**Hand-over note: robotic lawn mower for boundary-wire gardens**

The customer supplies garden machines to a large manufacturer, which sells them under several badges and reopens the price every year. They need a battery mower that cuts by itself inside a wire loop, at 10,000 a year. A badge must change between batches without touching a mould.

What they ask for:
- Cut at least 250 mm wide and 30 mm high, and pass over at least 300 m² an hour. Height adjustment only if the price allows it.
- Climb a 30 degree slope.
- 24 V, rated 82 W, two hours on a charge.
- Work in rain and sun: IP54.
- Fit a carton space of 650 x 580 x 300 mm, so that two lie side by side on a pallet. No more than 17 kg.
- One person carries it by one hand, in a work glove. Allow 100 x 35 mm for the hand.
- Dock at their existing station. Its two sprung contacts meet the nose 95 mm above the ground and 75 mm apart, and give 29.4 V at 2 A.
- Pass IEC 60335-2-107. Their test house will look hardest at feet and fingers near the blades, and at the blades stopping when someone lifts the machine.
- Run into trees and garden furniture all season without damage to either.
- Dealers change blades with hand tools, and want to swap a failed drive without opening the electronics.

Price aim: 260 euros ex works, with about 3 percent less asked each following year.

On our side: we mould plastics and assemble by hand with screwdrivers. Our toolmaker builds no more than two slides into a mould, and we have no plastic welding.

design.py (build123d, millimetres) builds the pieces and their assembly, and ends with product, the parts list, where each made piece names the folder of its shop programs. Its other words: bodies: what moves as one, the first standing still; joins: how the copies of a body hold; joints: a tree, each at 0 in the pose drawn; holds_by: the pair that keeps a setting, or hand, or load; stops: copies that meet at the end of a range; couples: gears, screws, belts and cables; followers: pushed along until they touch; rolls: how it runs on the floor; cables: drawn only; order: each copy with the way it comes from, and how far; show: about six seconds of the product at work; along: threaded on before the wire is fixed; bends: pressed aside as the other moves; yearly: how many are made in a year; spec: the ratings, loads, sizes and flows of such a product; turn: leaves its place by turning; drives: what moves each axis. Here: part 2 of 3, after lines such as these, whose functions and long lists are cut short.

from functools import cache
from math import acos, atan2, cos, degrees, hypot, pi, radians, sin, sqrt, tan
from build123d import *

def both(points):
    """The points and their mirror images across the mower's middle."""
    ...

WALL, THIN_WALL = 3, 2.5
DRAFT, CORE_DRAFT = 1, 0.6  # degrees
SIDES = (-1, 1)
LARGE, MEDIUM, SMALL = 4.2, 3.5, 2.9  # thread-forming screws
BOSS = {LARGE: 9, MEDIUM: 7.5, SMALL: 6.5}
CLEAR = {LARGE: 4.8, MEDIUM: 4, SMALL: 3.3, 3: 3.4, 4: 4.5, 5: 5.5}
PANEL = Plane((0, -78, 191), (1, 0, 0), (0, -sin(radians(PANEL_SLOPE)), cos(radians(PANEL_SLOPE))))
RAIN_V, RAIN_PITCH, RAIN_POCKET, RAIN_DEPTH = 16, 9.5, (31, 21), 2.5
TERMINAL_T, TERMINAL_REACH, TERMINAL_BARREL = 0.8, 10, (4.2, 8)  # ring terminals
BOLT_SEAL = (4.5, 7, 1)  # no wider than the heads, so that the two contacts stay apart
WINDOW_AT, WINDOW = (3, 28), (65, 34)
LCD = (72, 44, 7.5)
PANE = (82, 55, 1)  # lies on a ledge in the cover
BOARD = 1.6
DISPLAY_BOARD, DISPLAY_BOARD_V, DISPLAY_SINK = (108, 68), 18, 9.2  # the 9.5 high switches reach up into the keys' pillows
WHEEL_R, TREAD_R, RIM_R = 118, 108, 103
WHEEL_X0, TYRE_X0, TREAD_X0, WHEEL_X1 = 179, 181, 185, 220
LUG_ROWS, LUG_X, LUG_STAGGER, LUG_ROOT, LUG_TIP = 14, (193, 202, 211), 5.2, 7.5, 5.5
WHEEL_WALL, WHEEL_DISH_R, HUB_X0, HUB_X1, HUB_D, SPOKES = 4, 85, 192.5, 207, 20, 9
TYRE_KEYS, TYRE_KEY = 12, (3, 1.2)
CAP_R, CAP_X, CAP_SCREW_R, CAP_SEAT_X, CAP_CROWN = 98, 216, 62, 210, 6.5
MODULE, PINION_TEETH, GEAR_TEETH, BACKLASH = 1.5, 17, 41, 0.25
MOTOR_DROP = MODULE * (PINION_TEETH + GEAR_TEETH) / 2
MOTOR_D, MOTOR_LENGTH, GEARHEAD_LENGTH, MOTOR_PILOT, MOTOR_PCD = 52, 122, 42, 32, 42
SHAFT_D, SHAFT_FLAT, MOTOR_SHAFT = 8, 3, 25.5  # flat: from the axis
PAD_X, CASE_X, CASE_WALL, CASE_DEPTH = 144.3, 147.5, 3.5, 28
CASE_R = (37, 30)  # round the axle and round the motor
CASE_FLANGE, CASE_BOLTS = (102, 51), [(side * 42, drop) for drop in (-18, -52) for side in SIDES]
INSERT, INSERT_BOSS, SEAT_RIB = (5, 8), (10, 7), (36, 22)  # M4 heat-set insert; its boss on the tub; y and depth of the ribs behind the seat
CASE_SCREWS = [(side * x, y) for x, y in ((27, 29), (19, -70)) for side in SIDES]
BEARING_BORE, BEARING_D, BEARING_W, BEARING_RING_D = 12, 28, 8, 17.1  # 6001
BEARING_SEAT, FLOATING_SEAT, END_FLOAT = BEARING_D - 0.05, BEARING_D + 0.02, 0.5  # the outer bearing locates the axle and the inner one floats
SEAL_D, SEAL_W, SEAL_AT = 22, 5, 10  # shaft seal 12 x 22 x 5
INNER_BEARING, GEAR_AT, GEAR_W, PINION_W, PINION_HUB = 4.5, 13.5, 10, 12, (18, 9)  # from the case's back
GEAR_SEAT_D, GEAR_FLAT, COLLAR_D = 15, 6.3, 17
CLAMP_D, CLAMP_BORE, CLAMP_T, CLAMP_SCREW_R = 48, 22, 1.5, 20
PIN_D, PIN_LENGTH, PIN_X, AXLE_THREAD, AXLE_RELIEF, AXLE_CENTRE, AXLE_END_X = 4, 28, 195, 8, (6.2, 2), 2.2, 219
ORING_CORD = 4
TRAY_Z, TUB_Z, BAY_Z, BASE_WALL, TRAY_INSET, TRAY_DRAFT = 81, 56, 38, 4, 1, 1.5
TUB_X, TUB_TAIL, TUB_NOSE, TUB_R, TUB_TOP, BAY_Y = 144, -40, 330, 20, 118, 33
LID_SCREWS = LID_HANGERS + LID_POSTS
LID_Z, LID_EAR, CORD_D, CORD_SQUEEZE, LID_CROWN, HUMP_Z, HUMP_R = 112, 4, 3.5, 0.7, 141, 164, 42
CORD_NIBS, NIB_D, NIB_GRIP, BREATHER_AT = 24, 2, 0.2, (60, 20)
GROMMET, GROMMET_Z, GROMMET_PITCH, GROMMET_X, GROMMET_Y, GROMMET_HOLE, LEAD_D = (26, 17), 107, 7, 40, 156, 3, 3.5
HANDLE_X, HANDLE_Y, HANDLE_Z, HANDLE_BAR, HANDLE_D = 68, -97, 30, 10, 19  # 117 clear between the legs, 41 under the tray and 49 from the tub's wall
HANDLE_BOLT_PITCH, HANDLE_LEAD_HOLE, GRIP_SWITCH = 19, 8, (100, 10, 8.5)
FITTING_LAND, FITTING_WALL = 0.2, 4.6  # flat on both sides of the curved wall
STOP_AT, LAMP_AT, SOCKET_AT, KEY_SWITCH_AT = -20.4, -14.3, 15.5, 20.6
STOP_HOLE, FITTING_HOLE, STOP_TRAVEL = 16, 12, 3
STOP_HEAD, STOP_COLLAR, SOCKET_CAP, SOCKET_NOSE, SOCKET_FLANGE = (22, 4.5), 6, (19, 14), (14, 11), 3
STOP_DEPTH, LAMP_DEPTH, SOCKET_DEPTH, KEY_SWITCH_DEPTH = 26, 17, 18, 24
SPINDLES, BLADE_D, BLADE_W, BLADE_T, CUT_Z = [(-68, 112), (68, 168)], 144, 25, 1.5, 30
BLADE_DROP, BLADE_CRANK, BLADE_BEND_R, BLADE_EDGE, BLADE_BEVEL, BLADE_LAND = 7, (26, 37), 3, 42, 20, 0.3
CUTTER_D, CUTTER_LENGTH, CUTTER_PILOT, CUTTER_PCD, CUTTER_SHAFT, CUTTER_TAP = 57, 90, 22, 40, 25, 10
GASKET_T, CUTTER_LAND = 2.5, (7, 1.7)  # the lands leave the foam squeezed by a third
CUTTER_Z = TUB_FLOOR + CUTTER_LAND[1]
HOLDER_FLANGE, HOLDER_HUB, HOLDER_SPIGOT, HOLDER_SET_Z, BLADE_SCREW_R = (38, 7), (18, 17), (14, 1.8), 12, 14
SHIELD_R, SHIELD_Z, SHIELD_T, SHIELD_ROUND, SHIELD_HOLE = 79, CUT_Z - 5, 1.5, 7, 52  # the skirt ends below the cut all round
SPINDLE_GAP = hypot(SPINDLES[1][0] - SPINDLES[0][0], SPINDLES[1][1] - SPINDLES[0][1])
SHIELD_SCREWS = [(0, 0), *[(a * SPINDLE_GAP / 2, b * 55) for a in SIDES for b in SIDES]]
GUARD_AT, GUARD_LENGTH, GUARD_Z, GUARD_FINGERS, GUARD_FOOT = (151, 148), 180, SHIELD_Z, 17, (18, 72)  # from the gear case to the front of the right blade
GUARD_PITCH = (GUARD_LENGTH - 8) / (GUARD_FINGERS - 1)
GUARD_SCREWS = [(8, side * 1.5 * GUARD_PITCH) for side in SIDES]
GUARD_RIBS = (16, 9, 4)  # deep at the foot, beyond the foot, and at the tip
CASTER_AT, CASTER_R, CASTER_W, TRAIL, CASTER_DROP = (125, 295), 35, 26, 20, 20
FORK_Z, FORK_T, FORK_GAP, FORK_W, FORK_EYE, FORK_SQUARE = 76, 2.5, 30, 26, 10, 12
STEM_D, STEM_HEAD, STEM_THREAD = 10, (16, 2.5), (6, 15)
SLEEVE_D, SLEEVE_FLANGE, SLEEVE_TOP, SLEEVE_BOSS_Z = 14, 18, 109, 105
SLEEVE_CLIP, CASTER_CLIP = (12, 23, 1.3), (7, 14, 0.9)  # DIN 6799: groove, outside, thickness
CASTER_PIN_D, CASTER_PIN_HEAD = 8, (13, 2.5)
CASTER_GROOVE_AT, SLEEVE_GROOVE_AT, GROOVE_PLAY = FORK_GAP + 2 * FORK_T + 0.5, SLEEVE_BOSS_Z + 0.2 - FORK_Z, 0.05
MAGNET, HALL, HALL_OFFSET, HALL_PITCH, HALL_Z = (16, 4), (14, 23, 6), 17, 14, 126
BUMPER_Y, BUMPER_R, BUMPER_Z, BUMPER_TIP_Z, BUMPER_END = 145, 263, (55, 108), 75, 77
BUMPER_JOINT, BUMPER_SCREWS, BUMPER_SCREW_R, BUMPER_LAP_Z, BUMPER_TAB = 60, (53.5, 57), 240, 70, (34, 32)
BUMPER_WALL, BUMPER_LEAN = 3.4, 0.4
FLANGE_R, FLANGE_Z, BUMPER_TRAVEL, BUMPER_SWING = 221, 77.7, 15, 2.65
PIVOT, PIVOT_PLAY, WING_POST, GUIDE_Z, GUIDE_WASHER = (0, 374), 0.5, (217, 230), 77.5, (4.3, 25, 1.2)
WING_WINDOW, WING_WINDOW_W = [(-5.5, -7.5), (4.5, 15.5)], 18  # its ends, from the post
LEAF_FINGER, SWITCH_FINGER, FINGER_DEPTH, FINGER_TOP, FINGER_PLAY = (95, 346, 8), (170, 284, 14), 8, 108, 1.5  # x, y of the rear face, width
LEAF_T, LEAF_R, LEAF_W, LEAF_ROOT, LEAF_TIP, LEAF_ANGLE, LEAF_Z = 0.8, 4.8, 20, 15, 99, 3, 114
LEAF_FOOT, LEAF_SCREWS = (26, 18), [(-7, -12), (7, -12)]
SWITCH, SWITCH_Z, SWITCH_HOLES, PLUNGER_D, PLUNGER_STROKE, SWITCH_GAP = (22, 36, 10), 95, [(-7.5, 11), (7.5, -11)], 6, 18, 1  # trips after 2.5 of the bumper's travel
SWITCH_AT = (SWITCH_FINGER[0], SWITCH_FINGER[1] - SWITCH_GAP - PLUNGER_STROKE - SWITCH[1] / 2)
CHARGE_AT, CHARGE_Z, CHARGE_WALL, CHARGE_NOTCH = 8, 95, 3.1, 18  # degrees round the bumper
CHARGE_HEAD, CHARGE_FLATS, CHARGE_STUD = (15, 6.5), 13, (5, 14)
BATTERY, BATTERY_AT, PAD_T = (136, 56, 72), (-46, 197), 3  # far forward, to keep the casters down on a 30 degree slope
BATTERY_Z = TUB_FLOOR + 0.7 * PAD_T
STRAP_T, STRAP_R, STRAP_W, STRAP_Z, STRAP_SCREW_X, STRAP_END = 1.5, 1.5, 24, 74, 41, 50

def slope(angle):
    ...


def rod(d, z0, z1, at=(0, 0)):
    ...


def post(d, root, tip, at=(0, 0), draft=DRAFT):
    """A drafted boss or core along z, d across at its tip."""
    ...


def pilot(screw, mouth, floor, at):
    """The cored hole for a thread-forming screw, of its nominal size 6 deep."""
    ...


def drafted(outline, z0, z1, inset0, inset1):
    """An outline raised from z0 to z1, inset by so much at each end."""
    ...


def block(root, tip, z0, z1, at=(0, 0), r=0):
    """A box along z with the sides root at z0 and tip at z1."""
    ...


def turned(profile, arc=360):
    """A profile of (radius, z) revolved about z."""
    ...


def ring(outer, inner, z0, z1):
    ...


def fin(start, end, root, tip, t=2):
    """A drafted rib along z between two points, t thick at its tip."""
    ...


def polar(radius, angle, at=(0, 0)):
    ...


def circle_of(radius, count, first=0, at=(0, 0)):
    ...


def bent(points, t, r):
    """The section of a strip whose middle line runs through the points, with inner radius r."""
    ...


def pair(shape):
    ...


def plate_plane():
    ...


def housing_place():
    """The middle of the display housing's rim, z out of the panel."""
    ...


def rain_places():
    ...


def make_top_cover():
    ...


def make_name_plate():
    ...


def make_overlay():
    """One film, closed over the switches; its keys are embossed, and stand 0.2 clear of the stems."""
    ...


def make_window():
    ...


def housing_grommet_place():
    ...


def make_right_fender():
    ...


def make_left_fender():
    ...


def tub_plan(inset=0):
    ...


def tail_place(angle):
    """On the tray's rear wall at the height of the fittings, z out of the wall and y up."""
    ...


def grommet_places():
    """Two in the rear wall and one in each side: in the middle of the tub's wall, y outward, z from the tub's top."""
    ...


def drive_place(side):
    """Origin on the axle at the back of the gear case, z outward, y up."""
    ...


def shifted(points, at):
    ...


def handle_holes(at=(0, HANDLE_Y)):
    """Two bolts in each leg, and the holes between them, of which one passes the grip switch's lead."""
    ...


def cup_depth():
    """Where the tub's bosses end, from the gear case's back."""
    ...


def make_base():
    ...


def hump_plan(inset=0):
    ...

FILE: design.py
def make_inner_cover():
    """A lid whose groove holds the cord seal on the tub's tongue; a hump clears the cutting motors, and a breather stands in its crown."""
    roof = TUB_TOP + CORD_D - CORD_SQUEEZE
    top, groove = roof + WALL, (-0.4, 4.2)
    with BuildPart() as lid:
        add(drafted(tub_plan, LID_Z, top, groove[0] - THIN_WALL, groove[0] - THIN_WALL + 0.2))
        add(drafted(tub_plan, top, LID_CROWN, 7, 12))
        add(drafted(hump_plan, LID_CROWN, HUMP_Z, 0, 4))
        fillet(lid.faces().sort_by(Axis.Z)[-1].edges(), 6)
        # Ears
        for x, y in LID_SCREWS:
            edge = tub_plan().face().outer_wire().closest_points(Vector(x, y, 0))[0]
            with BuildSketch(Plane.XY.offset(LID_Z)):
                with Locations(Pos((x + edge.X) / 2, (y + edge.Y) / 2) * Rot(0, 0, degrees(atan2(y - edge.Y, x - edge.X)))):
                    SlotCenterToCenter(hypot(x - edge.X, y - edge.Y), BOSS[MEDIUM] + 2.5)
            extrude(amount=LID_EAR, taper=DRAFT)
        with Locations(*[(*at, LID_Z) for at in LID_SCREWS]):
            Hole(CLEAR[MEDIUM] / 2, LID_EAR + 1)
        with BuildPart(mode=Mode.SUBTRACT) as room:
            add(drafted(hump_plan, LID_CROWN - WALL, HUMP_Z - WALL, WALL - 0.4, WALL + 3.6))
            fillet(room.faces().sort_by(Axis.Z)[-1].edges(), 6 - WALL)
            add(drafted(tub_plan, roof, LID_CROWN - WALL, 8.8, 13.8))
            add(drafted(tub_plan, LID_Z - 1, roof, groove[1] + 2.1, groove[1] + 2.4))
        with BuildPart(mode=Mode.SUBTRACT):
            add(drafted(tub_plan, LID_Z - 1, roof, groove[0] - 0.1, groove[0] + 0.1))
            add(drafted(tub_plan, LID_Z - 1, roof, groove[1] + 0.1, groove[1] - 0.1), mode=Mode.SUBTRACT)
        # Pairs of nibs pinch the cord, so that it stays in the groove while the lid is lowered
        path, reach = cord_path(), (CORD_D + NIB_D) / 2 - NIB_GRIP
        spots = [path @ (k / CORD_NIBS) + (path % (k / CORD_NIBS)).cross(Vector(0, 0, side * reach)) for k in range(CORD_NIBS) for side in SIDES]
        add([post(NIB_D - 0.05, roof + 1, TUB_TOP - 2, (spot.X, spot.Y), CORE_DRAFT) for spot in spots])
        with Locations((*BREATHER_AT, LID_CROWN)):
            Hole(FITTING_HOLE / 2 + 0.1, WALL + 1)
    return lid.part


def cord_path():
    return tub_plan((WALL + 0.8) / 2).face().outer_wire()


def make_cord_seal():
    path = cord_path()
    with BuildPart() as seal:
        with BuildSketch(Plane(path @ 0, (0, 0, 1), path % 0)):
            Circle(CORD_D / 2)
        sweep(path=path)
    return seal.part


def grommet_holes():
    return [(k * GROMMET_PITCH, GROMMET_Z - TUB_TOP) for k in (-1, 0, 1)]


def grommet_half(keep):
    """Two halves fill a notch in a wall, which their flanges straddle. They part along the three leads, so that a finished harness is laid in."""
    width, depth = GROMMET
    flange_top = LID_Z - TUB_TOP - 0.5
    with BuildPart() as grommet:
        with BuildSketch(Plane.XZ):
            Polygon((1 - width / 2, -depth), (width / 2 - 1, -depth), (width / 2, 0), (-width / 2, 0), align=None)
        extrude(amount=1.2, both=True)
        with BuildSketch(Plane.XZ):
            Polygon((1 - width / 2, -depth), (width / 2 - 1, -depth), (width / 2 + flange_top / depth, flange_top), (-width / 2 - flange_top / depth, flange_top), align=None)
        extrude(amount=1.8, both=True)
        for side in SIDES:
            with BuildSketch(Plane.XZ.offset(side * 1.8)):
                with Locations((0, (flange_top - depth - 1.5) / 2)):
                    RectangleRounded(width + 2, depth + 1.5 + flange_top, 1.5)
            extrude(amount=side * 1.2)
        with BuildSketch(Plane.XZ):
            with Locations(*grommet_holes()):
                Circle(GROMMET_HOLE / 2)
        extrude(amount=WALL + 1, both=True, mode=Mode.SUBTRACT)
        split(bisect_by=Plane.XY.offset(GROMMET_Z - TUB_TOP), keep=keep)
    return grommet.part


def make_grommet():
    return grommet_half(Keep.BOTTOM)


def make_grommet_cap():
    return grommet_half(Keep.TOP)


def handle_body(wall):
    """The handle's outside, or with a wall its room."""
    with BuildPart() as shape:
        with BuildSketch():
            SlotCenterToCenter(2 * HANDLE_X, HANDLE_D - 1 - 2 * wall)
        extrude(amount=HANDLE_BAR - wall, taper=2)
        fillet(shape.faces().sort_by(Axis.Z)[-1].edges(), 6 - wall)
        with BuildSketch():
            with Locations(*handle_holes((0, 0))[1]):
                SlotCenterToCenter(HANDLE_BOLT_PITCH, HANDLE_D + 0.6 - 2 * wall, rotation=90)
        extrude(amount=TRAY_Z - HANDLE_Z - wall, taper=1.45)
    return shape.part


def make_handle():
    """A bar on two hollow legs, open underneath, where the grip switch lies; z = 0 is its underside."""
    with BuildPart() as handle:
        add(handle_body(0))
        add(handle_body(WALL), mode=Mode.SUBTRACT)
        for places, d in zip(handle_holes((0, 0)), (CLEAR[5], HANDLE_LEAD_HOLE)):
            with Locations(*[(*at, TRAY_Z - HANDLE_Z) for at in places]):
                Hole(d / 2, WALL + 1)
    return handle.part


def strap_line():
    x, top = (BATTERY[1] + STRAP_T) / 2 + 0.25, BATTERY_Z + BATTERY[2] - STRAP_Z + STRAP_T / 2
    half = [(x, top), (x, STRAP_T / 2), (STRAP_END, STRAP_T / 2)]
    return [(-x, z) for x, z in reversed(half)] + half


def make_battery_clamp():
    with BuildPart() as strap:
        extrude(Plane.XZ * bent(strap_line(), STRAP_T, STRAP_R), amount=STRAP_W / 2, both=True)
        with Locations(*both([(STRAP_SCREW_X, 0)])):
            Hole(CLEAR[LARGE] / 2, WALL)
    return strap.part


def make_battery_pad():
    with BuildPart() as pad:
        with BuildSketch():
            RectangleRounded(BATTERY[0] - 2, BATTERY[1] - 2, 4)
        extrude(amount=PAD_T)
    return pad.part


def charge_head_profile(thread):
    (d, height), (stud, length) = CHARGE_HEAD, CHARGE_STUD
    return [(0, height), (d / 2 - 1.5, height), (d / 2, height - 1.5), (d / 2, 0), (thread / 2, 0), (thread / 2, 0.6 - length), (stud / 2 - 0.6, -length), (0, -length)]


def make_charging_head():
    """A stud whose head has flats for a spanner."""
    with BuildPart() as head:
        add(turned(charge_head_profile(CHARGE_STUD[0])))
        add(hexagon(CHARGE_FLATS, -CHARGE_STUD[1], CHARGE_HEAD[1]), mode=Mode.INTERSECT)
    return head.part


def make_socket_cap():
    """A fluted rubber cap with a pip for its tether; z = 0 is its mouth."""
    (d, height), (nose, depth) = SOCKET_CAP, SOCKET_NOSE
    with BuildPart() as cap:
        add(turned([(nose / 2 - 0.15, 0), (d / 2, 0), (d / 2 - 0.4, height - 1.5), (d / 2 - 2, height), (2.2, height), (2, height + 2), (3, height + 2.5), (2.6, height + 5),
                    (0, height + 5), (0, depth + 0.5), (nose / 2 - 0.15, depth + 0.5)]))
        add([rod(2.4, 3, height + 1, at) for at in circle_of(d / 2 + 0.3, 12)], mode=Mode.SUBTRACT)
    return cap.part


# ======== Bumper

def bumper_section(start, end):
    """Wall and flange round the bumper's own centre, between two angles counted to the right from straight ahead."""
    low, top = BUMPER_Z
    z0, z1, r, inner, lean = FLANGE_Z, FLANGE_Z + WALL, BUMPER_R, BUMPER_R - BUMPER_WALL, BUMPER_LEAN
    profile = [(FLANGE_R, z0), (inner, z0), (inner + lean, low), (r - lean, low), (r, z0), (r - lean, top - 1), (r - 1.4, top), (inner + lean, top), (inner, z1), (FLANGE_R + 0.1, z1)]
    return Rot(0, 0, 90 - end) * turned(profile, end - start)


def charge_places():
    """On the bumper's face, about its own centre: z out of the wall and y up."""
    lean = BUMPER_LEAN / (BUMPER_Z[1] - 1 - FLANGE_Z)
    r = BUMPER_R - lean * (CHARGE_Z - FLANGE_Z)
    return [Plane((*polar(r, angle), CHARGE_Z), polar(1, angle + 90), Vector(*polar(1, angle), lean)).location for angle in (90 - side * CHARGE_AT for side in SIDES)]


def bumper_screws():
    return [polar(BUMPER_SCREW_R, 90 - angle) for angle in BUMPER_SCREWS]


def bumper_end(angle, side):
    """What lies beyond a drafted end face at that angle."""
    with BuildPart() as beyond:
        with BuildSketch(Plane((0, 0, FLANGE_Z), polar(side, -angle), polar(side, 90 - angle))):
            up = 1 if Plane((0, 0, 0), polar(side, -angle), polar(side, 90 - angle)).y_dir.Z > 0 else -1
            Polygon((0, 0), (-40 * slope(DRAFT), up * 40), (30, up * 40), (30, -up * 40), (-40 * slope(DRAFT), -up * 40), align=None)
        extrude(amount=side * 2 * BUMPER_R)
    return beyond.part


def front_bumper_blank():
    """Built round the centre of its arc."""
    z1 = FLANGE_Z + WALL
    with BuildPart() as bumper:
        add(bumper_section(-BUMPER_JOINT - 2, BUMPER_JOINT + 2))
        add(pair(bumper_end(BUMPER_JOINT - 0.05, 1)), mode=Mode.SUBTRACT)
        # Fingers, each on an ear of the flange, reach up to the leaf spring and the switches
        for x, y, width in both([LEAF_FINGER, SWITCH_FINGER]):
            y -= BUMPER_Y
            add(post(width + 8, FLANGE_Z, z1, (x, y + 2)))
            add(fin((x - width / 2, y + 1.4), (x + width / 2, y + 1.4), z1 - 1, FINGER_TOP, THIN_WALL))
            add(fin((x, y + 2), (x, y + FINGER_DEPTH), z1 - 1, FINGER_TOP - 2))
        # Bosses for the side pieces
        for at in both(bumper_screws()):
            add(post(BOSS[MEDIUM], FLANGE_Z + 1, BUMPER_LAP_Z, at))
            add(pilot(MEDIUM, BUMPER_LAP_Z - 1, z1 - 1.1, at), mode=Mode.SUBTRACT)
        # The spring holds the slot's rear end against the pivot post; its front end is never reached
        with BuildSketch(Plane((0, PIVOT[1] - BUMPER_Y - BOSS[MEDIUM] / 2 - 0.05, FLANGE_Z))):
            RectangleRounded(BOSS[MEDIUM] + PIVOT_PLAY, BOSS[MEDIUM] + BUMPER_TRAVEL + FINGER_PLAY, BOSS[MEDIUM] / 2, align=(Align.CENTER, Align.MIN))
        extrude(amount=WALL, mode=Mode.SUBTRACT)
    return bumper.part


def make_front_bumper():
    with BuildPart() as bumper:
        add(front_bumper_blank())
        with Locations(*charge_places()):
            Hole(CHARGE_STUD[0] / 2 + 0.1, BUMPER_WALL + 1)
    return bumper.part


def bumper_joint():
    """Upright at the right joint, on the circle of the screws: x runs on toward the tip, y up."""
    return Plane(polar(BUMPER_SCREW_R, 90 - BUMPER_JOINT), polar(1, -BUMPER_JOINT), polar(-1, 90 - BUMPER_JOINT))


def make_right_bumper():
    with BuildPart() as bumper:
        add(bumper_section(BUMPER_JOINT - 2, BUMPER_END + 2))
        add([bumper_end(BUMPER_JOINT + 0.05, -1), bumper_end(BUMPER_END, 1)], mode=Mode.SUBTRACT)
        # The lower edge rises toward the tip
        start, tip = polar(BUMPER_R, 90 - BUMPER_JOINT - 4)[1], polar(BUMPER_R, 90 - BUMPER_END)[1]
        with BuildSketch(Plane.YZ):
            Polygon((start, BUMPER_Z[0] - 1), (tip + 3, BUMPER_TIP_Z), (tip - 9, BUMPER_TIP_Z), (tip - 9, BUMPER_Z[0] - 1), align=None)
        extrude(amount=BUMPER_R, mode=Mode.SUBTRACT)
        # A cranked tab reaches under the front bumper's bosses
        (length, width), t, low = BUMPER_TAB, BASE_WALL, BUMPER_LAP_Z - BASE_WALL
        with BuildSketch(bumper_joint()):
            Polygon((-length, low), (t / 2 - 0.3, low), (t / 2, FLANGE_Z), (0.2 - t / 2, FLANGE_Z), (-t / 2, BUMPER_LAP_Z), (-length, BUMPER_LAP_Z), align=None)
        extrude(amount=width / 2, both=True)
        add(fin(*[polar(r, 90 - BUMPER_JOINT - 0.5) for r in (BUMPER_SCREW_R + width / 2 - 3, BUMPER_R - 2)], FLANGE_Z + 1, low + 0.5, THIN_WALL))  # ties it to the wall
        with Locations(*[(*at, BUMPER_LAP_Z) for at in bumper_screws()]):
            Hole(CLEAR[MEDIUM] / 2, t + 1)
        # A window leaves the wing free round its post, whose washer only carries it
        start, end = (Vector(at) for at in shifted(WING_WINDOW, (WING_POST[0], WING_POST[1] - BUMPER_Y)))
        for width, mode in ((WING_WINDOW_W + 8, Mode.ADD), (WING_WINDOW_W, Mode.SUBTRACT)):
            with BuildSketch(Plane.XY.offset(FLANGE_Z)):
                SlotCenterPoint((start + end) / 2, end, width)
            extrude(amount=WALL, mode=mode)
    return bumper.part


def make_left_bumper():
    with BuildPart() as bumper:
        add(make_right_bumper().mirror(Plane.YZ))
    return bumper.part


def leaf_lines():
    """The middle lines of the two leaves from above, and of the foot from the side."""
    tip = (LEAF_TIP, (LEAF_ROOT - LEAF_TIP) * slope(LEAF_ANGLE))
    return [(-tip[0], tip[1]), (-LEAF_ROOT, 0), (LEAF_ROOT, 0), tip], [(-LEAF_FOOT[1], 0), (0, 0), (0, -LEAF_R - 2 - LEAF_W)]


def make_leaf_spring():
    """Two leaves on one foot; the origin is at the corner of the foot's bend."""
    leaves, foot = leaf_lines()
    with BuildPart() as spring:
        extrude(Plane.XY.offset(foot[-1][1]) * bent(leaves, LEAF_T, LEAF_R), amount=LEAF_W, dir=(0, 0, 1))
        extrude(Plane.YZ * bent(foot, LEAF_T, LEAF_R), amount=LEAF_FOOT[0] / 2, both=True)
        with Locations(*LEAF_SCREWS):
            Hole(CLEAR[MEDIUM] / 2, WALL)
    return spring.part


# ======== Drives and wheels: z runs outward along the axle, y up

def case_plan(inset=0):
    big, small = (r - inset for r in CASE_R)
    lean = degrees(acos((big - small) / MOTOR_DROP)) - 90
    upper, lower = polar(big, lean), polar(small, lean, (0, -MOTOR_DROP))
    with BuildSketch() as plan:
        with BuildLine():
            ThreePointArc(upper, (0, big), (-upper[0], upper[1]))
            ThreePointArc(lower, (0, -MOTOR_DROP - small), (-lower[0], lower[1]))
            for side in SIDES:
                Line((side * upper[0], upper[1]), (side * lower[0], lower[1]))
        make_face()
    return plan.sketch


def motor_screws():
    return circle_of(MOTOR_PCD / 2, 4, 45, (0, -MOTOR_DROP))


def make_gear_case(stock=0):
    """Carries the motor on its back and the inner bearing, whose seat is moulded with stock and then bored; bolted to the tub's side from outside."""
    floor, seat, r, thin = INNER_BEARING - END_FLOAT, INNER_BEARING + BEARING_W, FLOATING_SEAT / 2, CASE_DEPTH * slope(DRAFT)
    with BuildPart() as case:
        with BuildSketch():
            add(case_plan(-1))
            with Locations((0, (CASE_BOLTS[0][1] + CASE_BOLTS[-1][1]) / 2)):
                RectangleRounded(*CASE_FLANGE, 6)
            with Locations(*CASE_SCREWS):
                Circle(BOSS[MEDIUM] / 2 + 1.2)
        extrude(amount=WALL)
        add(drafted(case_plan, WALL, CASE_DEPTH, 0, thin))
        add([post(BOSS[MEDIUM], WALL, CASE_DEPTH, at) for at in CASE_SCREWS])
        add([post(INSERT_BOSS[0] + 5, WALL, cup_depth() + WALL, at) for at in CASE_BOLTS])
        add(drafted(case_plan, CASE_WALL, CASE_DEPTH, CASE_WALL, CASE_WALL - thin), mode=Mode.SUBTRACT)
        add([pilot(MEDIUM, CASE_DEPTH, WALL, at) for at in CASE_SCREWS], mode=Mode.SUBTRACT)
        # Seat for a 6001 bearing
        add(post(BEARING_D + 6, WALL, seat))
        add(turned([(0, THIN_WALL), (r - 2.5, THIN_WALL), (r - 2.5, floor), (r - stock, floor), (r - stock, seat - 0.5 - stock), (r + 0.5, seat), (0, seat)]), mode=Mode.SUBTRACT)
        # Four cups go over the tub's bosses, and set the squeeze of the O-ring round the motor
        add([post(INSERT_BOSS[0] + 0.5, -1, cup_depth(), at, 3) for at in CASE_BOLTS], mode=Mode.SUBTRACT)
        add([rod(CLEAR[4], -1, cup_depth() + WALL, at) for at in CASE_BOLTS + motor_screws()], mode=Mode.SUBTRACT)
        add(post(MOTOR_PILOT + 0.1, CASE_WALL + 1, -1, (0, -MOTOR_DROP)), mode=Mode.SUBTRACT)
    return case.part


def clamp_screws():
    return circle_of(CLAMP_SCREW_R, 3, 90)


def make_gear_cover(stock=0):
    """Closes the gear case, and holds the shaft seal and the outer bearing, whose seat is moulded with stock and then bored."""
    r, nose, lip = BEARING_SEAT / 2, SEAL_AT + SEAL_W, CASE_WALL - CASE_DEPTH * slope(DRAFT) + 0.15
    with BuildPart() as cover:
        with BuildSketch():
            add(case_plan(0.4))
            with Locations(*CASE_SCREWS):
                Circle(BOSS[MEDIUM] / 2 + 0.5)
        extrude(amount=WALL)
        with BuildPart():
            add(drafted(case_plan, -2, 0, lip + 0.4, lip))
            add(drafted(case_plan, -2, 0, lip + 1.7, lip + 1.8), mode=Mode.SUBTRACT)
        add([post(BEARING_D + 6, WALL, SEAL_AT + 1), post(SEAL_D + 6, SEAL_AT, nose + 0.3)])
        add([post(BOSS[SMALL], WALL, SEAL_AT + 1.5, at) for at in clamp_screws()])
        # Seats for a 6001 bearing and a 12 x 22 x 5 seal, whose ribbed rubber jacket is 0.3 over size
        add(turned([(0, 0), (r + 0.5, 0), (r - stock, 0.5 + stock), (r - stock, BEARING_W), (r - 4, BEARING_W), (r - 4, SEAL_AT), (SEAL_D / 2 - 0.02, SEAL_AT),
                    (SEAL_D / 2 - 0.02, nose - 0.2), (SEAL_D / 2 + 0.5, nose + 0.3), (0, nose + 0.3)]), mode=Mode.SUBTRACT)
        add([pilot(SMALL, -1, SEAL_AT - 0.5, at) for at in clamp_screws()], mode=Mode.SUBTRACT)
        add([rod(CLEAR[MEDIUM], -1, WALL + 1, at) for at in CASE_SCREWS], mode=Mode.SUBTRACT)
    return cover.part


def make_bearing_plate():
    with BuildPart() as plate:
        with BuildSketch():
            Circle(CLAMP_D / 2)
            Circle(CLAMP_BORE / 2, mode=Mode.SUBTRACT)
            with Locations(*clamp_screws()):
                Circle(CLEAR[SMALL] / 2, mode=Mode.SUBTRACT)
        extrude(amount=CLAMP_T)
    return plate.part


def gear_outline(teeth):
    """Involute teeth of 20 degrees, one of them on +y."""
    pitch_r, pressure = MODULE * teeth / 2, radians(20)
    base_r, root_r, tip_r = pitch_r * cos(pressure), pitch_r - 1.25 * MODULE, pitch_r + MODULE
    involute = lambda angle: tan(angle) - angle
    half = lambda r: degrees((pi * MODULE - BACKLASH) / (4 * pitch_r) + involute(pressure) - involute(acos(min(base_r / r, 1))))
    start = max(base_r, root_r + 0.4)
    radii = [start + (tip_r - start) * k / 4 for k in range(5)]
    step, root_half = 360 / teeth, half(start) + degrees(0.25 / root_r)
    with BuildSketch() as outline:
        with BuildLine():
            for angle in (90 + k * step for k in range(teeth)):
                for side in SIDES:
                    Spline(*[polar(r, angle + side * half(r)) for r in radii])
                    Line(polar(root_r, angle + side * root_half), polar(start, angle + side * half(start)))
                ThreePointArc(*[polar(tip_r, angle + k * half(tip_r)) for k in (-1, 0, 1)])
                ThreePointArc(*[polar(root_r, angle + turn) for turn in (root_half, step / 2, step - root_half)])
        make_face()
    return outline.sketch


def d_outline(d, flat):
    """A round with a flat on +y."""
    with BuildSketch() as outline:
        Circle(d / 2)
        with Locations((0, flat + d / 2)):
            Rectangle(d, d, mode=Mode.SUBTRACT)
    return outline.sketch


def make_wheel_gear():
    with BuildPart() as gear:
        extrude(gear_outline(GEAR_TEETH), amount=GEAR_W)
        add(rod(COLLAR_D + 3, -0.5, 0))
        extrude(d_outline(GEAR_SEAT_D, GEAR_FLAT + 0.02), amount=GEAR_W + 1, both=True, mode=Mode.SUBTRACT)
    return gear.part


def pinion_set_screw():
    return Plane((0, PINION_HUB[0] / 2, -PINION_HUB[1] / 2), z_dir=(0, 1, 0)).location


def make_motor_gear():
    with BuildPart() as gear:
        extrude(gear_outline(PINION_TEETH), amount=PINION_W)
        add(rod(PINION_HUB[0], -PINION_HUB[1], 0))
        extrude(d_outline(SHAFT_D + 0.04, SHAFT_FLAT + 0.02), amount=PINION_W + 1, both=True, mode=Mode.SUBTRACT)
        with Locations(pinion_set_screw()):
            Hole(4 / 2, PINION_HUB[0] / 2 - 1)  # M4
    return gear.part


def axle_steps():
    """Diameter, and where each length ends: bearing, gear, collar, bearing, seal and wheel, thread."""
    start = CASE_X + INNER_BEARING
    return [(BEARING_BORE + 0.01, BEARING_W), (GEAR_SEAT_D + 0.03, GEAR_AT + GEAR_W - INNER_BEARING), (COLLAR_D, CASE_DEPTH - INNER_BEARING),
            (BEARING_BORE + 0.01, CASE_DEPTH + BEARING_W - INNER_BEARING + 1), (BEARING_BORE - 0.03, HUB_X1 - start), (AXLE_THREAD, AXLE_END_X - start)]


def axle_profile(stock=0):
    """(radius, z) from the inner end, with that much left on the seats that are ground."""
    (inner, z1), (seat, z2), (collar, z3), (outer, z4), (hub, z5), (thread, z6) = [(d / 2, z) for d, z in axle_steps()]
    inner, seat, outer, hub = (r + stock for r in (inner, seat, outer, hub))
    return [(0, 0), (inner - 0.5, 0), (inner, 0.5), (inner, z1), (seat - 0.5, z1), (seat, z1 + 0.5), (seat, z2), (collar, z2), (collar, z3), (outer, z3), (outer, z4 - 0.2), (hub, z4),
            (hub, z5 - 0.4), (hub - 0.4, z5), (thread, z5), (thread, z6 - 1), (thread - 1, z6), (0, z6)]


def make_axle():
    steps = axle_steps()
    with BuildPart() as axle:
        add(turned(axle_profile()))
        # Centre holes for the grinder
        add([post(0.02, end, end + way * AXLE_CENTRE, draft=30) for end, way in ((0, 1), (steps[-1][1], -1))], mode=Mode.SUBTRACT)
        # Relief behind the thread
        add(ring(AXLE_THREAD + 1, AXLE_RELIEF[0], steps[-2][1], steps[-2][1] + AXLE_RELIEF[1]), mode=Mode.SUBTRACT)
        # Flat for the wheel gear
        with Locations((0, GEAR_FLAT, steps[0][1] - 1)):
            Box(COLLAR_D, COLLAR_D, steps[1][1] - steps[0][1] + 1, align=(Align.CENTER, Align.MIN, Align.MIN), mode=Mode.SUBTRACT)
        # Cross hole for the pin that drives the wheel
        with Locations(Plane((0, 0, PIN_X - CASE_X - INNER_BEARING), z_dir=(0, 1, 0))):
            Hole(PIN_D / 2, COLLAR_D)
    return axle.part


def rim_r(z):
    """The tyre's seat, which narrows outward."""
    return RIM_R - (z - TYRE_X0 + WHEEL_X0) * slope(DRAFT)


def tyre_keys():
    start, end = TYRE_X0 - WHEEL_X0, WHEEL_X1 - WHEEL_X0
    width, height = TYRE_KEY[0], 2 * TYRE_KEY[1] + 1
    return [Rot(0, 0, k * 360 / TYRE_KEYS) * block((height, width), (height - 0.8, width - 0.8), start, end - 10, (RIM_R - 0.5, 0)) for k in range(TYRE_KEYS)]


def cap_screws():
    return circle_of(CAP_SCREW_R, 3, 90)


def wheel_blank():
    """A drum, dished on its inner side to clear the gear cover, as it leaves the mould; z = 0 is the inner face."""
    w, start, end, web, hub = WHEEL_WALL, TYRE_X0 - WHEEL_X0, WHEEL_X1 - WHEEL_X0, HUB_X0 - WHEEL_X0, HUB_X1 - WHEEL_X0
    seat, pin = CAP_SEAT_X - WHEEL_X0, PIN_X - WHEEL_X0
    with BuildPart() as wheel:
        add(turned([(0, web), (WHEEL_DISH_R - 5, web), (WHEEL_DISH_R, 0), (RIM_R - 2, 0), (RIM_R, start), (rim_r(end), end),
                    (rim_r(end) - WALL, end), (RIM_R - w - 0.2, w + 1), (RIM_R - w - 1.2, w), (WHEEL_DISH_R + 2.8, w), (WHEEL_DISH_R - 2.2, web + w), (0, web + w)]))
        add(tyre_keys())
        # Hub, spokes and the bosses of the hub cap
        add([post(HUB_D - 0.5, web + 1, hub), block((PIN_D + 7, PIN_LENGTH + 7), (PIN_D + 6.6, PIN_LENGTH + 6.6), web + 1, pin + PIN_D / 2 + w - 1, r=3)])
        with BuildPart():
            add([fin(polar(HUB_D / 2 - 1, angle), polar(RIM_R - WALL, angle), 1, hub - 1, 2.2) for angle in (90 + k * 360 / SPOKES for k in range(SPOKES))])
            add(turned([(0, 0), (WHEEL_DISH_R + 1.5, 0), (WHEEL_DISH_R - 3.5, web + 2), (0, web + 2)]), mode=Mode.SUBTRACT)
        add([post(BOSS[MEDIUM], web + 1, seat, at) for at in cap_screws()])
        add([pilot(MEDIUM, seat, web + w, at) for at in cap_screws()], mode=Mode.SUBTRACT)
        # Cored hole, and the slot that takes the axle's cross pin
        add(turned([(0, web), (BEARING_BORE / 2 + 0.6, web), (BEARING_BORE / 2 - 0.35, web + 0.9), (BEARING_BORE / 2 - 0.5, hub), (0, hub)]), mode=Mode.SUBTRACT)
        add(block((PIN_D + 0.4, PIN_LENGTH + 1), (PIN_D + 0.1, PIN_LENGTH + 0.6), web - 1, pin + PIN_D / 2), mode=Mode.SUBTRACT)
    return wheel.part


def make_wheel():
    with BuildPart() as wheel:
        add(wheel_blank())
        with Locations((0, 0, HUB_X1 - WHEEL_X0)):
            Hole(BEARING_BORE / 2, HUB_X1 - HUB_X0)  # reamed, so that the rim runs true
    return wheel.part


def lugs():
    """Angle and z of each lug: slanted rows of three."""
    return [(row * 360 / LUG_ROWS + (k - 1) * LUG_STAGGER, x - WHEEL_X0) for row in range(LUG_ROWS) for k, x in enumerate(LUG_X)]


def make_tyre():
    """Moulded over the wheel's rim and its keys."""
    start, end = TYRE_X0 - WHEEL_X0, WHEEL_X1 - WHEEL_X0
    lug = Rot(0, 90, 0) * block((LUG_ROOT, LUG_ROOT), (LUG_TIP, LUG_TIP), TREAD_R - 0.5, WHEEL_R - 0.03)
    with BuildPart() as tyre:
        add(turned([(RIM_R, start), (TREAD_R - 1.5, start), (TREAD_R, TREAD_X0 - WHEEL_X0), (TREAD_R, end), (rim_r(end), end)]))
        fillet(tyre.edges().group_by(Axis.Z)[-1].sort_by(SortBy.RADIUS)[-1], 2)
        add([Rot(0, 0, angle) * Pos(0, 0, z) * lug for angle, z in lugs()])
        add(tyre_keys(), mode=Mode.SUBTRACT)
    return tyre.part


def make_hub_cap():
    """A shallow cone inside the rim, with three screw wells; z = 0 is level with its edge."""
    seat = CAP_SEAT_X - CAP_X
    face = [(0, CAP_CROWN), (24, CAP_CROWN), (27, CAP_CROWN - 1), (CAP_R - 14, 4), (CAP_R - 5, 3)]
    with BuildPart() as cap:
        add(turned([*face, (CAP_R - 0.2, 1), (CAP_R, -3), (CAP_R - THIN_WALL, -3), (CAP_R - THIN_WALL - 0.2, -0.6), *[(r * 0.99, z - THIN_WALL) for r, z in reversed(face)]]))
        add([post(12, CAP_CROWN - WALL, seat, at, 2) for at in cap_screws()])
        add([post(8, CAP_CROWN, seat + THIN_WALL, at, 2) for at in cap_screws()], mode=Mode.SUBTRACT)
        add([rod(CLEAR[MEDIUM], seat - 1, 0, at) for at in cap_screws()], mode=Mode.SUBTRACT)
    return cap.part


# ======== Cutting units

def holder_profile():
    (flange, thick), (hub, height), (spigot, depth) = HOLDER_FLANGE, HOLDER_HUB, HOLDER_SPIGOT
    return [(spigot / 2 - 0.4, -depth), (spigot / 2, 0.4 - depth), (spigot / 2, 0), (flange / 2 - 0.5, 0), (flange / 2, 0.5), (flange / 2, thick - 0.5), (flange / 2 - 0.5, thick),
            (hub / 2, thick), (hub / 2, height - 0.5), (hub / 2 - 0.5, height)]


def holder_set_screw():
    return Plane((0, HOLDER_HUB[0] / 2, HOLDER_SET_Z), z_dir=(0, 1, 0)).location


def make_blade_holder():
    """z = 0 is the face that the blade is screwed to."""
    r, low, top = SHAFT_D / 2, -HOLDER_SPIGOT[1], HOLDER_HUB[1]
    with BuildPart() as holder:
        add(turned([(r, low), *holder_profile(), (r + 0.5, top), (r, top - 0.5)]))
        with Locations(*both([(BLADE_SCREW_R, 0)])):
            Hole(5 / 2, HOLDER_FLANGE[1] + 1)  # M5
        with Locations(holder_set_screw()):
            Hole(5 / 2, HOLDER_HUB[0] / 2 - 1)  # M5
    return holder.part


def blade_line():
    half = [(BLADE_CRANK[0], -BLADE_T / 2), (BLADE_CRANK[1], -BLADE_T / 2 - BLADE_DROP), (BLADE_D / 2, -BLADE_T / 2 - BLADE_DROP)]
    return [(-x, z) for x, z in reversed(half)] + half

def make_blade():
    """z = 0 is the top of its middle."""
    edge = -BLADE_T - BLADE_DROP + BLADE_LAND
    with BuildPart() as blade:
        extrude(Plane.XZ * bent(blade_line(), BLADE_T, BLADE_BEND_R), amount=BLADE_W / 2, both=True)
        Cylinder(BLADE_D / 2, BLADE_W, mode=Mode.INTERSECT)
        Hole(HOLDER_SPIGOT[0] / 2 + 0.1, WALL)
        with Locations(*both([(BLADE_SCREW_R, 0)])):
            Hole(CLEAR[5] / 2, WALL)
        for side in SIDES:
            with BuildSketch(Plane((side * BLADE_EDGE, 0, 0), (0, side, 0), (side, 0, 0))):
                Polygon((-BLADE_W / 2, edge), (0, edge + BLADE_W / 2 * slope(BLADE_BEVEL)), (-BLADE_W / 2, 0), align=None)
            extrude(amount=BLADE_D / 2, mode=Mode.SUBTRACT)
    return blade.part


def make_cutter_gasket():
    with BuildPart() as gasket:
        with BuildSketch():
            Circle(CUTTER_D / 2 - 0.5)
            Circle(CUTTER_PILOT / 2 + 0.5, mode=Mode.SUBTRACT)
            with PolarLocations(CUTTER_PCD / 2, 4, 45):
                Circle(CUTTER_LAND[0] / 2 + 0.2, mode=Mode.SUBTRACT)
        extrude(amount=GASKET_T)
    return gasket.part


def shield_pan(wall, depth):
    """The pan's outside, or with a wall its room."""
    with BuildPart() as pan:
        with BuildSketch(Plane.XY.offset(-depth)):
            SlotCenterToCenter(SPINDLE_GAP, 2 * (SHIELD_R - wall))
        extrude(amount=depth - wall)
        fillet(pan.faces().sort_by(Axis.Z)[-1].edges(), SHIELD_ROUND - wall)
    return pan.part


def shield_holes():
    return [(at, SHIELD_HOLE) for at in both([(SPINDLE_GAP / 2, 0)])] + [(at, CLEAR[MEDIUM]) for at in SHIELD_SCREWS]


def make_blade_shield():
    """A steel pan round both blades, open downward; its skirt stops fingers, toes and thrown stones on every side. z = 0 lies against the tub."""
    with BuildPart() as shield:
        add(shield_pan(0, TUB_Z - SHIELD_Z))
        add(shield_pan(SHIELD_T, TUB_Z - SHIELD_Z), mode=Mode.SUBTRACT)
        for at, d in shield_holes():
            with Locations(at):
                Hole(d / 2, WALL)
    return shield.part


def make_guard():
    """A comb with slots under 6 wide that keeps hands and feet away from the shield's edge; z = 0 lies against the tray."""
    depth, back = TRAY_Z - GUARD_Z, 28
    fingers = [(k - GUARD_FINGERS // 2) * GUARD_PITCH for k in range(GUARD_FINGERS)]
    with BuildPart() as guard:
        add(block((4, GUARD_LENGTH), (3.3, GUARD_LENGTH - 1), 0, -back))
        add([block((3.3, 7), (2.6, 5), -back, -depth, (0, y)) for y in fingers])
        add(block(GUARD_FOOT, [side - 0.2 for side in GUARD_FOOT], 0, -WALL, (GUARD_FOOT[0] / 2, 0), 3))
        # A rib backs each finger
        for y in fingers:
            for z, deep, thick in ((0, GUARD_RIBS[abs(y) > GUARD_FOOT[1] / 2], 3.2), (-depth, GUARD_RIBS[2], 2)):
                with BuildSketch(Plane((0, y, z))):
                    Rectangle(deep, thick, align=(Align.MIN, Align.CENTER))
            loft(ruled=True)
        with Locations(*GUARD_SCREWS):
            Hole(CLEAR[MEDIUM] / 2, WALL + 1)
    return guard.part


# ======== Casters: z = 0 is the top of the fork, on the swivel's axis

def fork_line():
    x, low = (FORK_GAP + FORK_T) / 2, CASTER_R - FORK_Z - FORK_EYE
    return [(-x, low), (-x, -FORK_T / 2), (x, -FORK_T / 2), (x, low)]


def fork_cheek():
    """A cheek seen from the side: square past the bend, then swept back to the eye."""
    eye = (-TRAIL, CASTER_R - FORK_Z)
    with BuildSketch() as cheek:
        with BuildLine():
            ends = []
            for side in SIDES:
                dy, dz = side * FORK_W / 2 - eye[0], -FORK_SQUARE - eye[1]
                ends.append(polar(FORK_EYE, degrees(atan2(dz, dy) - side * acos(FORK_EYE / hypot(dy, dz))), eye))
            Polyline(ends[0], (-FORK_W / 2, -FORK_SQUARE), (-FORK_W / 2, 0), (FORK_W / 2, 0), (FORK_W / 2, -FORK_SQUARE), ends[1])
            ThreePointArc(ends[0], polar(FORK_EYE, 240, eye), ends[1])
        make_face()
    return cheek.sketch


def make_fork():
    with BuildPart() as fork:
        extrude(Plane.XZ * bent(fork_line(), FORK_T, FORK_T), amount=2 * TRAIL, both=True)
        extrude(Plane.YZ * fork_cheek(), amount=FORK_GAP, both=True, mode=Mode.INTERSECT)
        Hole(STEM_D / 2, FORK_T + 1)
        with Locations(Plane((0, -TRAIL, CASTER_R - FORK_Z), z_dir=(1, 0, 0))):
            Hole(CASTER_PIN_D / 2 + 0.05, FORK_GAP)
    return fork.part


def stem_profile(thread):
    """From the head; the rolled thread stops one pitch short of the shoulder."""
    (head, thick), (d, length), shoulder = STEM_HEAD, STEM_THREAD, SLEEVE_TOP + CASTER_DROP - FORK_Z
    r, neck, top = STEM_D / 2 - 0.07, (d - 0.65) / 2, shoulder + length
    step = [(neck, shoulder + 1), (thread / 2, shoulder + 1.3)] * (thread == d)
    return [(0, -FORK_T - thick), (head / 2 - 0.5, -FORK_T - thick), (head / 2, 0.5 - FORK_T - thick), (head / 2, -FORK_T), (r, -FORK_T), (r, shoulder - 0.4), (r - 0.4, shoulder),
            (neck, shoulder), *step, (thread / 2, top - 0.6), (d / 2 - 0.6, top), (0, top)]


def make_stem():
    with BuildPart() as stem:
        add(turned(stem_profile(STEM_THREAD[0])))
    return stem.part


def sleeve_profile():
    """From the flange's end; the seat is 0.08 over its hole."""
    r, seat, flange, top = STEM_D / 2, (SLEEVE_D + 0.08) / 2, TRAY_Z - FORK_Z, SLEEVE_TOP - FORK_Z
    return [(r + 0.4, 0), (SLEEVE_FLANGE / 2, 0), (SLEEVE_FLANGE / 2, flange), (seat, flange), (seat, top - 0.5), (seat - 0.5, top), (r, top), (r, 0.4)]


def clip_groove(clip, at):
    return ring(clip[1], clip[0], at, at + clip[2] + GROOVE_PLAY)


def make_sleeve():
    """Pressed into its boss, between its flange and a clip."""
    with BuildPart() as sleeve:
        add(turned(sleeve_profile()))
        add(clip_groove(SLEEVE_CLIP, SLEEVE_GROOVE_AT), mode=Mode.SUBTRACT)
    return sleeve.part


def caster_pin_profile():
    """From the head; z = 0 bears on the fork."""
    (head, thick), r, tip = CASTER_PIN_HEAD, CASTER_PIN_D / 2 - 0.05, FORK_GAP + 2 * FORK_T + 3.5
    return [(0, -thick), (head / 2 - 0.5, -thick), (head / 2, 0.5 - thick), (head / 2, 0), (r, 0), (r, tip - 0.6), (r - 0.6, tip), (0, tip)]


def make_caster_pin():
    with BuildPart() as pin:
        add(turned(caster_pin_profile()))
        add(clip_groove(CASTER_CLIP, CASTER_GROOVE_AT), mode=Mode.SUBTRACT)
    return pin.part


def make_caster_wheel():
    half, hub, bore, rim, edge = CASTER_W / 2, FORK_GAP / 2 - 0.5, CASTER_PIN_D / 2 + 0.05, CASTER_R - 3.5, CASTER_R - 1.3
    side_line = [(edge, half), (rim + 0.3, half), (rim + 0.1, 1.8), (rim - 0.5, 1.2), (bore + 3.4, 1.2), (bore + 2.8, 1.8), (bore + 2.6, hub), (bore + 0.5, hub), (bore + 0.15, hub - 0.4), (bore, 0)]
    with BuildPart() as wheel:
        with BuildSketch(Plane.XZ):
            with BuildLine():
                ThreePointArc((edge, -half), (CASTER_R, 0), (edge, half))
                for side in SIDES:
                    Polyline(*[(r, side * z) for r, z in side_line])
            make_face()
        revolve(axis=Axis.Z)
        add([fin(polar(bore + 2, angle), polar(rim + 1.5, angle), 0, side * (half - 3), 1.6) for angle in range(30, 390, 60) for side in SIDES])
    return wheel.part


# ======== Bought parts, drawn to their outer sizes

def hexagon(across, z0, z1):
    with BuildPart() as prism:
        with BuildSketch(Plane.XY.offset(z0)):
            RegularPolygon(across / 2, 6, major_radius=False)
        extrude(amount=z1 - z0)
    return prism.part


def shank(d, length):
    return [(0, -length), (0.38 * d, -length), (d / 2, 0.12 * d - length), (d / 2, 0)]


@cache
def tapping_screw(d, length):
    head, high = 0.95 * d, 0.83 * d
    with BuildPart() as screw:
        add(turned([(0, -length), (0.1 * d, -length), (d / 2, 0.8 * d - length), (d / 2, 0), (head, 0), (head, 0.58 * high), (0.62 * d, high), (0, high)]))
        for turn in (0, 90):
            add(Rot(0, 0, turn) * block((0.3 * d, 0.2 * d), (d, 0.2 * d), 0.3 * high, high), mode=Mode.SUBTRACT)
    return screw.part


@cache
def cap_screw(d, length):
    head, key = {3: (2.75, 2.5), 4: (3.5, 3), 5: (4.25, 4)}[d]
    with BuildPart() as screw:
        add(turned([*shank(d, length), (head, 0), (head, 0.9 * d), (0.9 * head, d), (0, d)]))
        add(hexagon(key, 0.45 * d, d), mode=Mode.SUBTRACT)
    return screw.part


@cache
def button_screw(d, length):
    with BuildPart() as screw:
        add(turned([*shank(d, length), (0.95 * d, 0), (0.95 * d, 0.08 * d), (0.8 * d, 0.3 * d), (0.4 * d, 0.55 * d), (0, 0.55 * d)]))
        add(hexagon(0.6 * d, 0.15 * d, d), mode=Mode.SUBTRACT)
    return screw.part


@cache
def set_screw(d, length):
    with BuildPart() as screw:
        add(turned([*shank(d, length), (0, 0)]))
        add(hexagon(d / 2, -2, 0), mode=Mode.SUBTRACT)
    return screw.part


@cache
def nut(d, across, high, collar=0):
    with BuildPart() as shape:
        add(hexagon(across, 0, high))
        if collar:
            add(turned([(0, high), (0.47 * across, high), (0.4 * across, high + collar), (0, high + collar)]))
        Hole(d / 2, 2 * (high + collar))
    return shape.part


@cache
def washer(bore, outer, thick):
    return ring(outer, bore, 0, thick)


@cache
def e_clip(groove, outer, thick):
    with BuildPart() as clip:
        add(ring(outer, groove, 0, thick))
        Box(0.85 * groove, outer, 3 * thick, align=(Align.CENTER, Align.MIN, Align.CENTER), mode=Mode.SUBTRACT)
    return clip.part


@cache
def ring_terminal(stud, angled):
    """The barrel lies toward -y, or if angled stands there, out of a socket spanner's way."""
    d, length = TERMINAL_BARREL
    with BuildPart() as terminal:
        with BuildSketch():
            Circle(stud)
            Rectangle(d - 0.5, TERMINAL_REACH, align=(Align.CENTER, Align.MAX))
            Circle(stud / 2 + 0.15, mode=Mode.SUBTRACT)
        extrude(amount=TERMINAL_T)
        add(barrel_place(angled) * rod(d, -length, 0))
    return terminal.part


def barrel_place(angled):
    """The mouth of a terminal's barrel, z along the lead."""
    d, length = TERMINAL_BARREL
    return Pos(0, -TERMINAL_REACH, length) if angled else Pos(0, 2 - TERMINAL_REACH - length, d / 2 + 0.1) * Rot(90, 0, 0)


def make_gearmotor():
    """The case, with its face on z = 0; the gearhead and the motor's end shields stand as bands."""
    r, head, end = MOTOR_D / 2, -GEARHEAD_LENGTH, -MOTOR_LENGTH
    with BuildPart() as case:
        add(turned([(0, 2), (MOTOR_PILOT / 2, 2), (MOTOR_PILOT / 2, 0), (r, 0), (r, head - 5), (r - 0.6, head - 5), (r - 0.6, end + 7), (r, end + 7), (r, end + 3), (r - 1, end + 2), (9, end + 2), (8, end), (0, end)]))
        add([rod(SHAFT_D + 0.1, -20, 2), *[rod(4, -9, 0, at) for at in circle_of(MOTOR_PCD / 2, 4, 45)]], mode=Mode.SUBTRACT)
    return case.part


def motor_shaft(length, flat_from, tapped=0):
    r = SHAFT_D / 2 - 0.01
    with BuildPart() as shaft:
        add(turned([(0, -20), (r, -20), (r, length - 0.5), (r - 0.5, length), (0, length)]))
        with Locations((0, SHAFT_FLAT, flat_from)):
            Box(SHAFT_D, SHAFT_D, length, align=(Align.CENTER, Align.MIN, Align.MIN), mode=Mode.SUBTRACT)
        if tapped:
            add(rod(4, length - tapped, length), mode=Mode.SUBTRACT)  # M4
    return shaft.part


def make_cutting_motor():
    """The case, with its face on z = 0 and its shaft toward +z."""
    r, end = CUTTER_D / 2, -CUTTER_LENGTH
    with BuildPart() as case:
        add(turned([(0, 3), (CUTTER_PILOT / 2 - 0.5, 3), (CUTTER_PILOT / 2, 2.5), (CUTTER_PILOT / 2, 0), (r, 0), (r, -12), (r - 0.6, -12), (r - 0.6, end + 12), (r, end + 12), (r, end + 3), (r - 1, end + 2),
                    (11, end + 2), (10, end), (0, end)]))
        add([rod(SHAFT_D + 0.1, -20, 3), *[rod(4, -9, 0, at) for at in circle_of(CUTTER_PCD / 2, 4, 45)]], mode=Mode.SUBTRACT)
    return case.part


def make_shaft_seal():
    r, shaft = SEAL_D / 2, BEARING_BORE / 2 - 0.05
    return turned([(r, 0), (r, SEAL_W), (shaft + 0.5, SEAL_W), (shaft, SEAL_W - 3), (shaft + 1.3, 1), (shaft + 2, SEAL_W - 1.2), (r - 1.2, SEAL_W - 1.2), (r - 1.2, 0)])


def make_motor_o_ring():
    with BuildPart() as seal:
        Torus((MOTOR_D + ORING_CORD) / 2, ORING_CORD / 2)
    return seal.part


def make_battery():
    with BuildPart() as pack:
        Box(*BATTERY, align=(Align.CENTER, Align.CENTER, Align.MIN))
        fillet(pack.edges().filter_by(Axis.Z), 9)
        fillet(pack.faces().sort_by(Axis.Z)[-1].edges(), 1.5)
    return pack.part


def make_lcd():
    with BuildPart() as lcd:
        Box(*LCD, align=(Align.CENTER, Align.CENTER, Align.MIN))
    return lcd.part


def make_bump_switch():
    with BuildPart() as switch:
        with BuildSketch():
            RectangleRounded(*SWITCH[:2], 2)
            with Locations(*SWITCH_HOLES):
                Circle(3.1 / 2, mode=Mode.SUBTRACT)
        extrude(amount=SWITCH[2])
        add(plunger_place() * rod(PLUNGER_D + 0.1, 4 - SWITCH[1], 1), mode=Mode.SUBTRACT)
    return switch.part


def plunger_place():
    return Plane((0, SWITCH[1] / 2, SWITCH[2] / 2), z_dir=(0, 1, 0)).location


def make_plunger():
    r, tip, tail = PLUNGER_D / 2, PLUNGER_STROKE, PLUNGER_STROKE + 4 - SWITCH[1]
    return turned([(0, tail), (r, tail), (r, tip - 1.5), (r - 1.5, tip), (0, tip)])


def make_grip_switch():
    """A rubber strip that closes wherever it is squeezed; z = 0 is its adhesive back."""
    with BuildPart() as strip:
        Box(*GRIP_SWITCH, align=(Align.CENTER, Align.CENTER, Align.MAX))
        fillet(strip.edges().filter_by(Axis.X), 2.5)
    return strip.part


def make_breather():
    return turned([(0, -10), (FITTING_HOLE / 2, -10), (FITTING_HOLE / 2, 0), (8.5, 0), (8.5, 3), (7, 3), (7, 4.5), (8, 4.5), (7.5, 7), (0, 7.5)])


def make_lift_sensor():
    with BuildPart() as sensor:
        with BuildSketch():
            RectangleRounded(*HALL[:2], 2)
            with Locations(*[(-3, side * HALL_PITCH / 2) for side in SIDES]):
                Circle(3.2 / 2, mode=Mode.SUBTRACT)
        extrude(amount=HALL[2])
    return sensor.part


def panel_fitting(hole, depth, outside):
    """A threaded barrel behind the wall, and the given (radius, z) outline before it."""
    return turned([(0, -depth), (hole / 2 - 0.6, -depth), (hole / 2 - 0.6, -12), (hole / 2, -12), (hole / 2, 0), *outside])


def make_stop_switch():
    return panel_fitting(STOP_HOLE, STOP_DEPTH, [(9, 0), (9, 2), (7.5, 2.5), (7.5, STOP_COLLAR), (4.55, STOP_COLLAR), (4.55, -5), (0, -5)])


def make_stop_head():
    (d, thick), under = STOP_HEAD, STOP_COLLAR + STOP_TRAVEL
    with BuildPart() as head:
        add(turned([(0, STOP_TRAVEL - 5), (4.5, STOP_TRAVEL - 5), (4.5, under), (d / 2, under), (d / 2, under + thick - 0.7), (d / 4, under + thick), (0, under + thick)]))
        fillet(head.edges().filter_by(GeomType.CIRCLE).group_by(SortBy.RADIUS)[-1], 1)
    return head.part


def make_lamp():
    return panel_fitting(FITTING_HOLE, LAMP_DEPTH, [(8, 0), (8, 2.5), (6.8, 2.5), (6.8, 3.5), (7.5, 3.5), (7.2, 7.5), (6, 9.5), (4.5, 9.5), (3.5, 7.5), (0, 8.5)])


def make_key_switch():
    with BuildPart() as switch:
        add(panel_fitting(FITTING_HOLE, KEY_SWITCH_DEPTH, [(8.5, 0), (8.5, 2), (6.8, 8), (6, 8.5), (4.6, 8.5), (4.6, 8), (4.2, 8), (4.2, 8.5), (0, 8.5)]))
        with Locations((0, 0, 8.5)):
            Box(1.4, 6, 12, mode=Mode.SUBTRACT)
    return switch.part


def make_charging_socket():
    r, tip = SOCKET_NOSE[0] / 2, SOCKET_FLANGE + SOCKET_NOSE[1]
    return panel_fitting(FITTING_HOLE, SOCKET_DEPTH, [(8, 0), (8, SOCKET_FLANGE), (r, SOCKET_FLANGE), (r, tip - 0.6), (r - 0.6, tip), (r - 2, tip), (r - 2, SOCKET_FLANGE), (0, SOCKET_FLANGE)])


# ======== Where the copies stand; left comes before right

UNDER = Rot(180, 0, 0)
DRIVES = [drive_place(side) for side in SIDES]
MOTORS = [drive * Pos(0, -MOTOR_DROP) for drive in DRIVES]
GEAR_COVERS = [drive * Pos(0, 0, CASE_DEPTH) for drive in DRIVES]
BEARINGS = [drive * Pos(0, 0, z) for drive in DRIVES for z in (INNER_BEARING, CASE_DEPTH)]
PINIONS = [motor * Pos(0, 0, GEAR_AT - 1) for motor in MOTORS]
WHEELS = [drive * Pos(0, 0, WHEEL_X0 - CASE_X) for drive in DRIVES]
CUTTERS = [Pos(*at, CUTTER_Z) * Rot(0, 180, 0) for at in SPINDLES]
HOLDERS = [Pos(*at, CUT_Z + BLADE_DROP + BLADE_T) for at in SPINDLES]
CASTERS = [Pos(*at, FORK_Z) for at in both([CASTER_AT])]
CASTER_AXLES = [caster * Pos(0, -TRAIL, CASTER_R - FORK_Z) * Rot(0, 90, 0) for caster in CASTERS]
STEM_TOPS = [caster * Pos(0, 0, SLEEVE_TOP + CASTER_DROP - FORK_Z) for caster in CASTERS]
SWITCHES = [Pos(*at, SWITCH_Z) for at in both([SWITCH_AT])]
HALLS = [Pos(side * (CASTER_AT[0] - HALL_OFFSET), CASTER_AT[1], HALL_Z) * Rot(0, 0, 90 - 90 * side) for side in SIDES]
BUMPER = Pos(0, BUMPER_Y)
CHARGE_HEADS = [BUMPER * at for at in charge_places()]
CHARGE_WASHERS = [at * Pos(0, 0, -CHARGE_WALL) * UNDER for at in CHARGE_HEADS]
STOP, LAMP, SOCKET, KEY_SWITCH = (tail_place(angle) for angle in (STOP_AT, LAMP_AT, SOCKET_AT, KEY_SWITCH_AT))
RAIN_SEALS = [at * Pos(0, 0, RAIN_DEPTH - WALL - 2) * UNDER for at in rain_places()]
RAIN_TERMINALS = [at * Pos(0, 0, BOLT_SEAL[2]) for at in RAIN_SEALS]
SHAFT_ENDS = [cutter * Pos(0, 0, CUTTER_SHAFT) for cutter in CUTTERS]
DISPLAY = PANEL.location * Pos(0, DISPLAY_BOARD_V, -DISPLAY_SINK - BOARD)
GROMMETS = [*grommet_places(), housing_place() * housing_grommet_place()]
GRIP = Pos(0, HANDLE_Y, HANDLE_Z + HANDLE_BAR - WALL)


def at_height(points, z, turn=Rot()):
    return [Pos(*at[:2], z) * turn for at in points]


def on_each(places, points, z, turn=Rot()):
    return [place * spot for place in places for spot in at_height(points, z, turn)]


def behind_wall(place):
    return place * Pos(0, 0, -FITTING_WALL) * UNDER


if __name__ == "__main__":
    grommet, grommet_cap, head, guard = make_grommet(), make_grommet_cap(), make_charging_head(), make_guard()
    gear_case, gear_cover, plate, gear, pinion, axle = make_gear_case(), make_gear_cover(), make_bearing_plate(), make_wheel_gear(), make_motor_gear(), make_axle()
    wheel, tyre, cap, holder, blade, gasket = make_wheel(), make_tyre(), make_hub_cap(), make_blade_holder(), make_blade(), make_cutter_gasket()
    fork, stem, sleeve, caster_pin, caster_wheel = make_fork(), make_stem(), make_sleeve(), make_caster_pin(), make_caster_wheel()
    gearmotor, cutter, shaft_seal, o_ring, switch, plunger, lift_sensor = make_gearmotor(), make_cutting_motor(), make_shaft_seal(), make_motor_o_ring(), make_bump_switch(), make_plunger(), make_lift_sensor()
    drive_shaft, cutter_shaft = motor_shaft(MOTOR_SHAFT, GEAR_AT - 1 - PINION_HUB[1]), motor_shaft(CUTTER_SHAFT, 6, CUTTER_TAP)
    inner_ring, outer_ring, drive_pin = ring(BEARING_RING_D, BEARING_BORE, 0, BEARING_W), ring(BEARING_D, BEARING_RING_D + 0.6, 0, BEARING_W), ring(PIN_D + 0.012, 0, 0, PIN_LENGTH)
    assembly = Compound(children=[
        make_base(),  # Base-1
        make_top_cover(),  # Top cover-1
        make_left_fender(),  # Left fender-1
        make_right_fender(),  # Right fender-1
        plate_plane().location * make_name_plate(),  # Name plate-1
        PANEL.location * make_overlay(),  # Overlay-1
        PANEL.location * Pos(*WINDOW_AT, -PANE[2]) * make_window(),  # Window-1
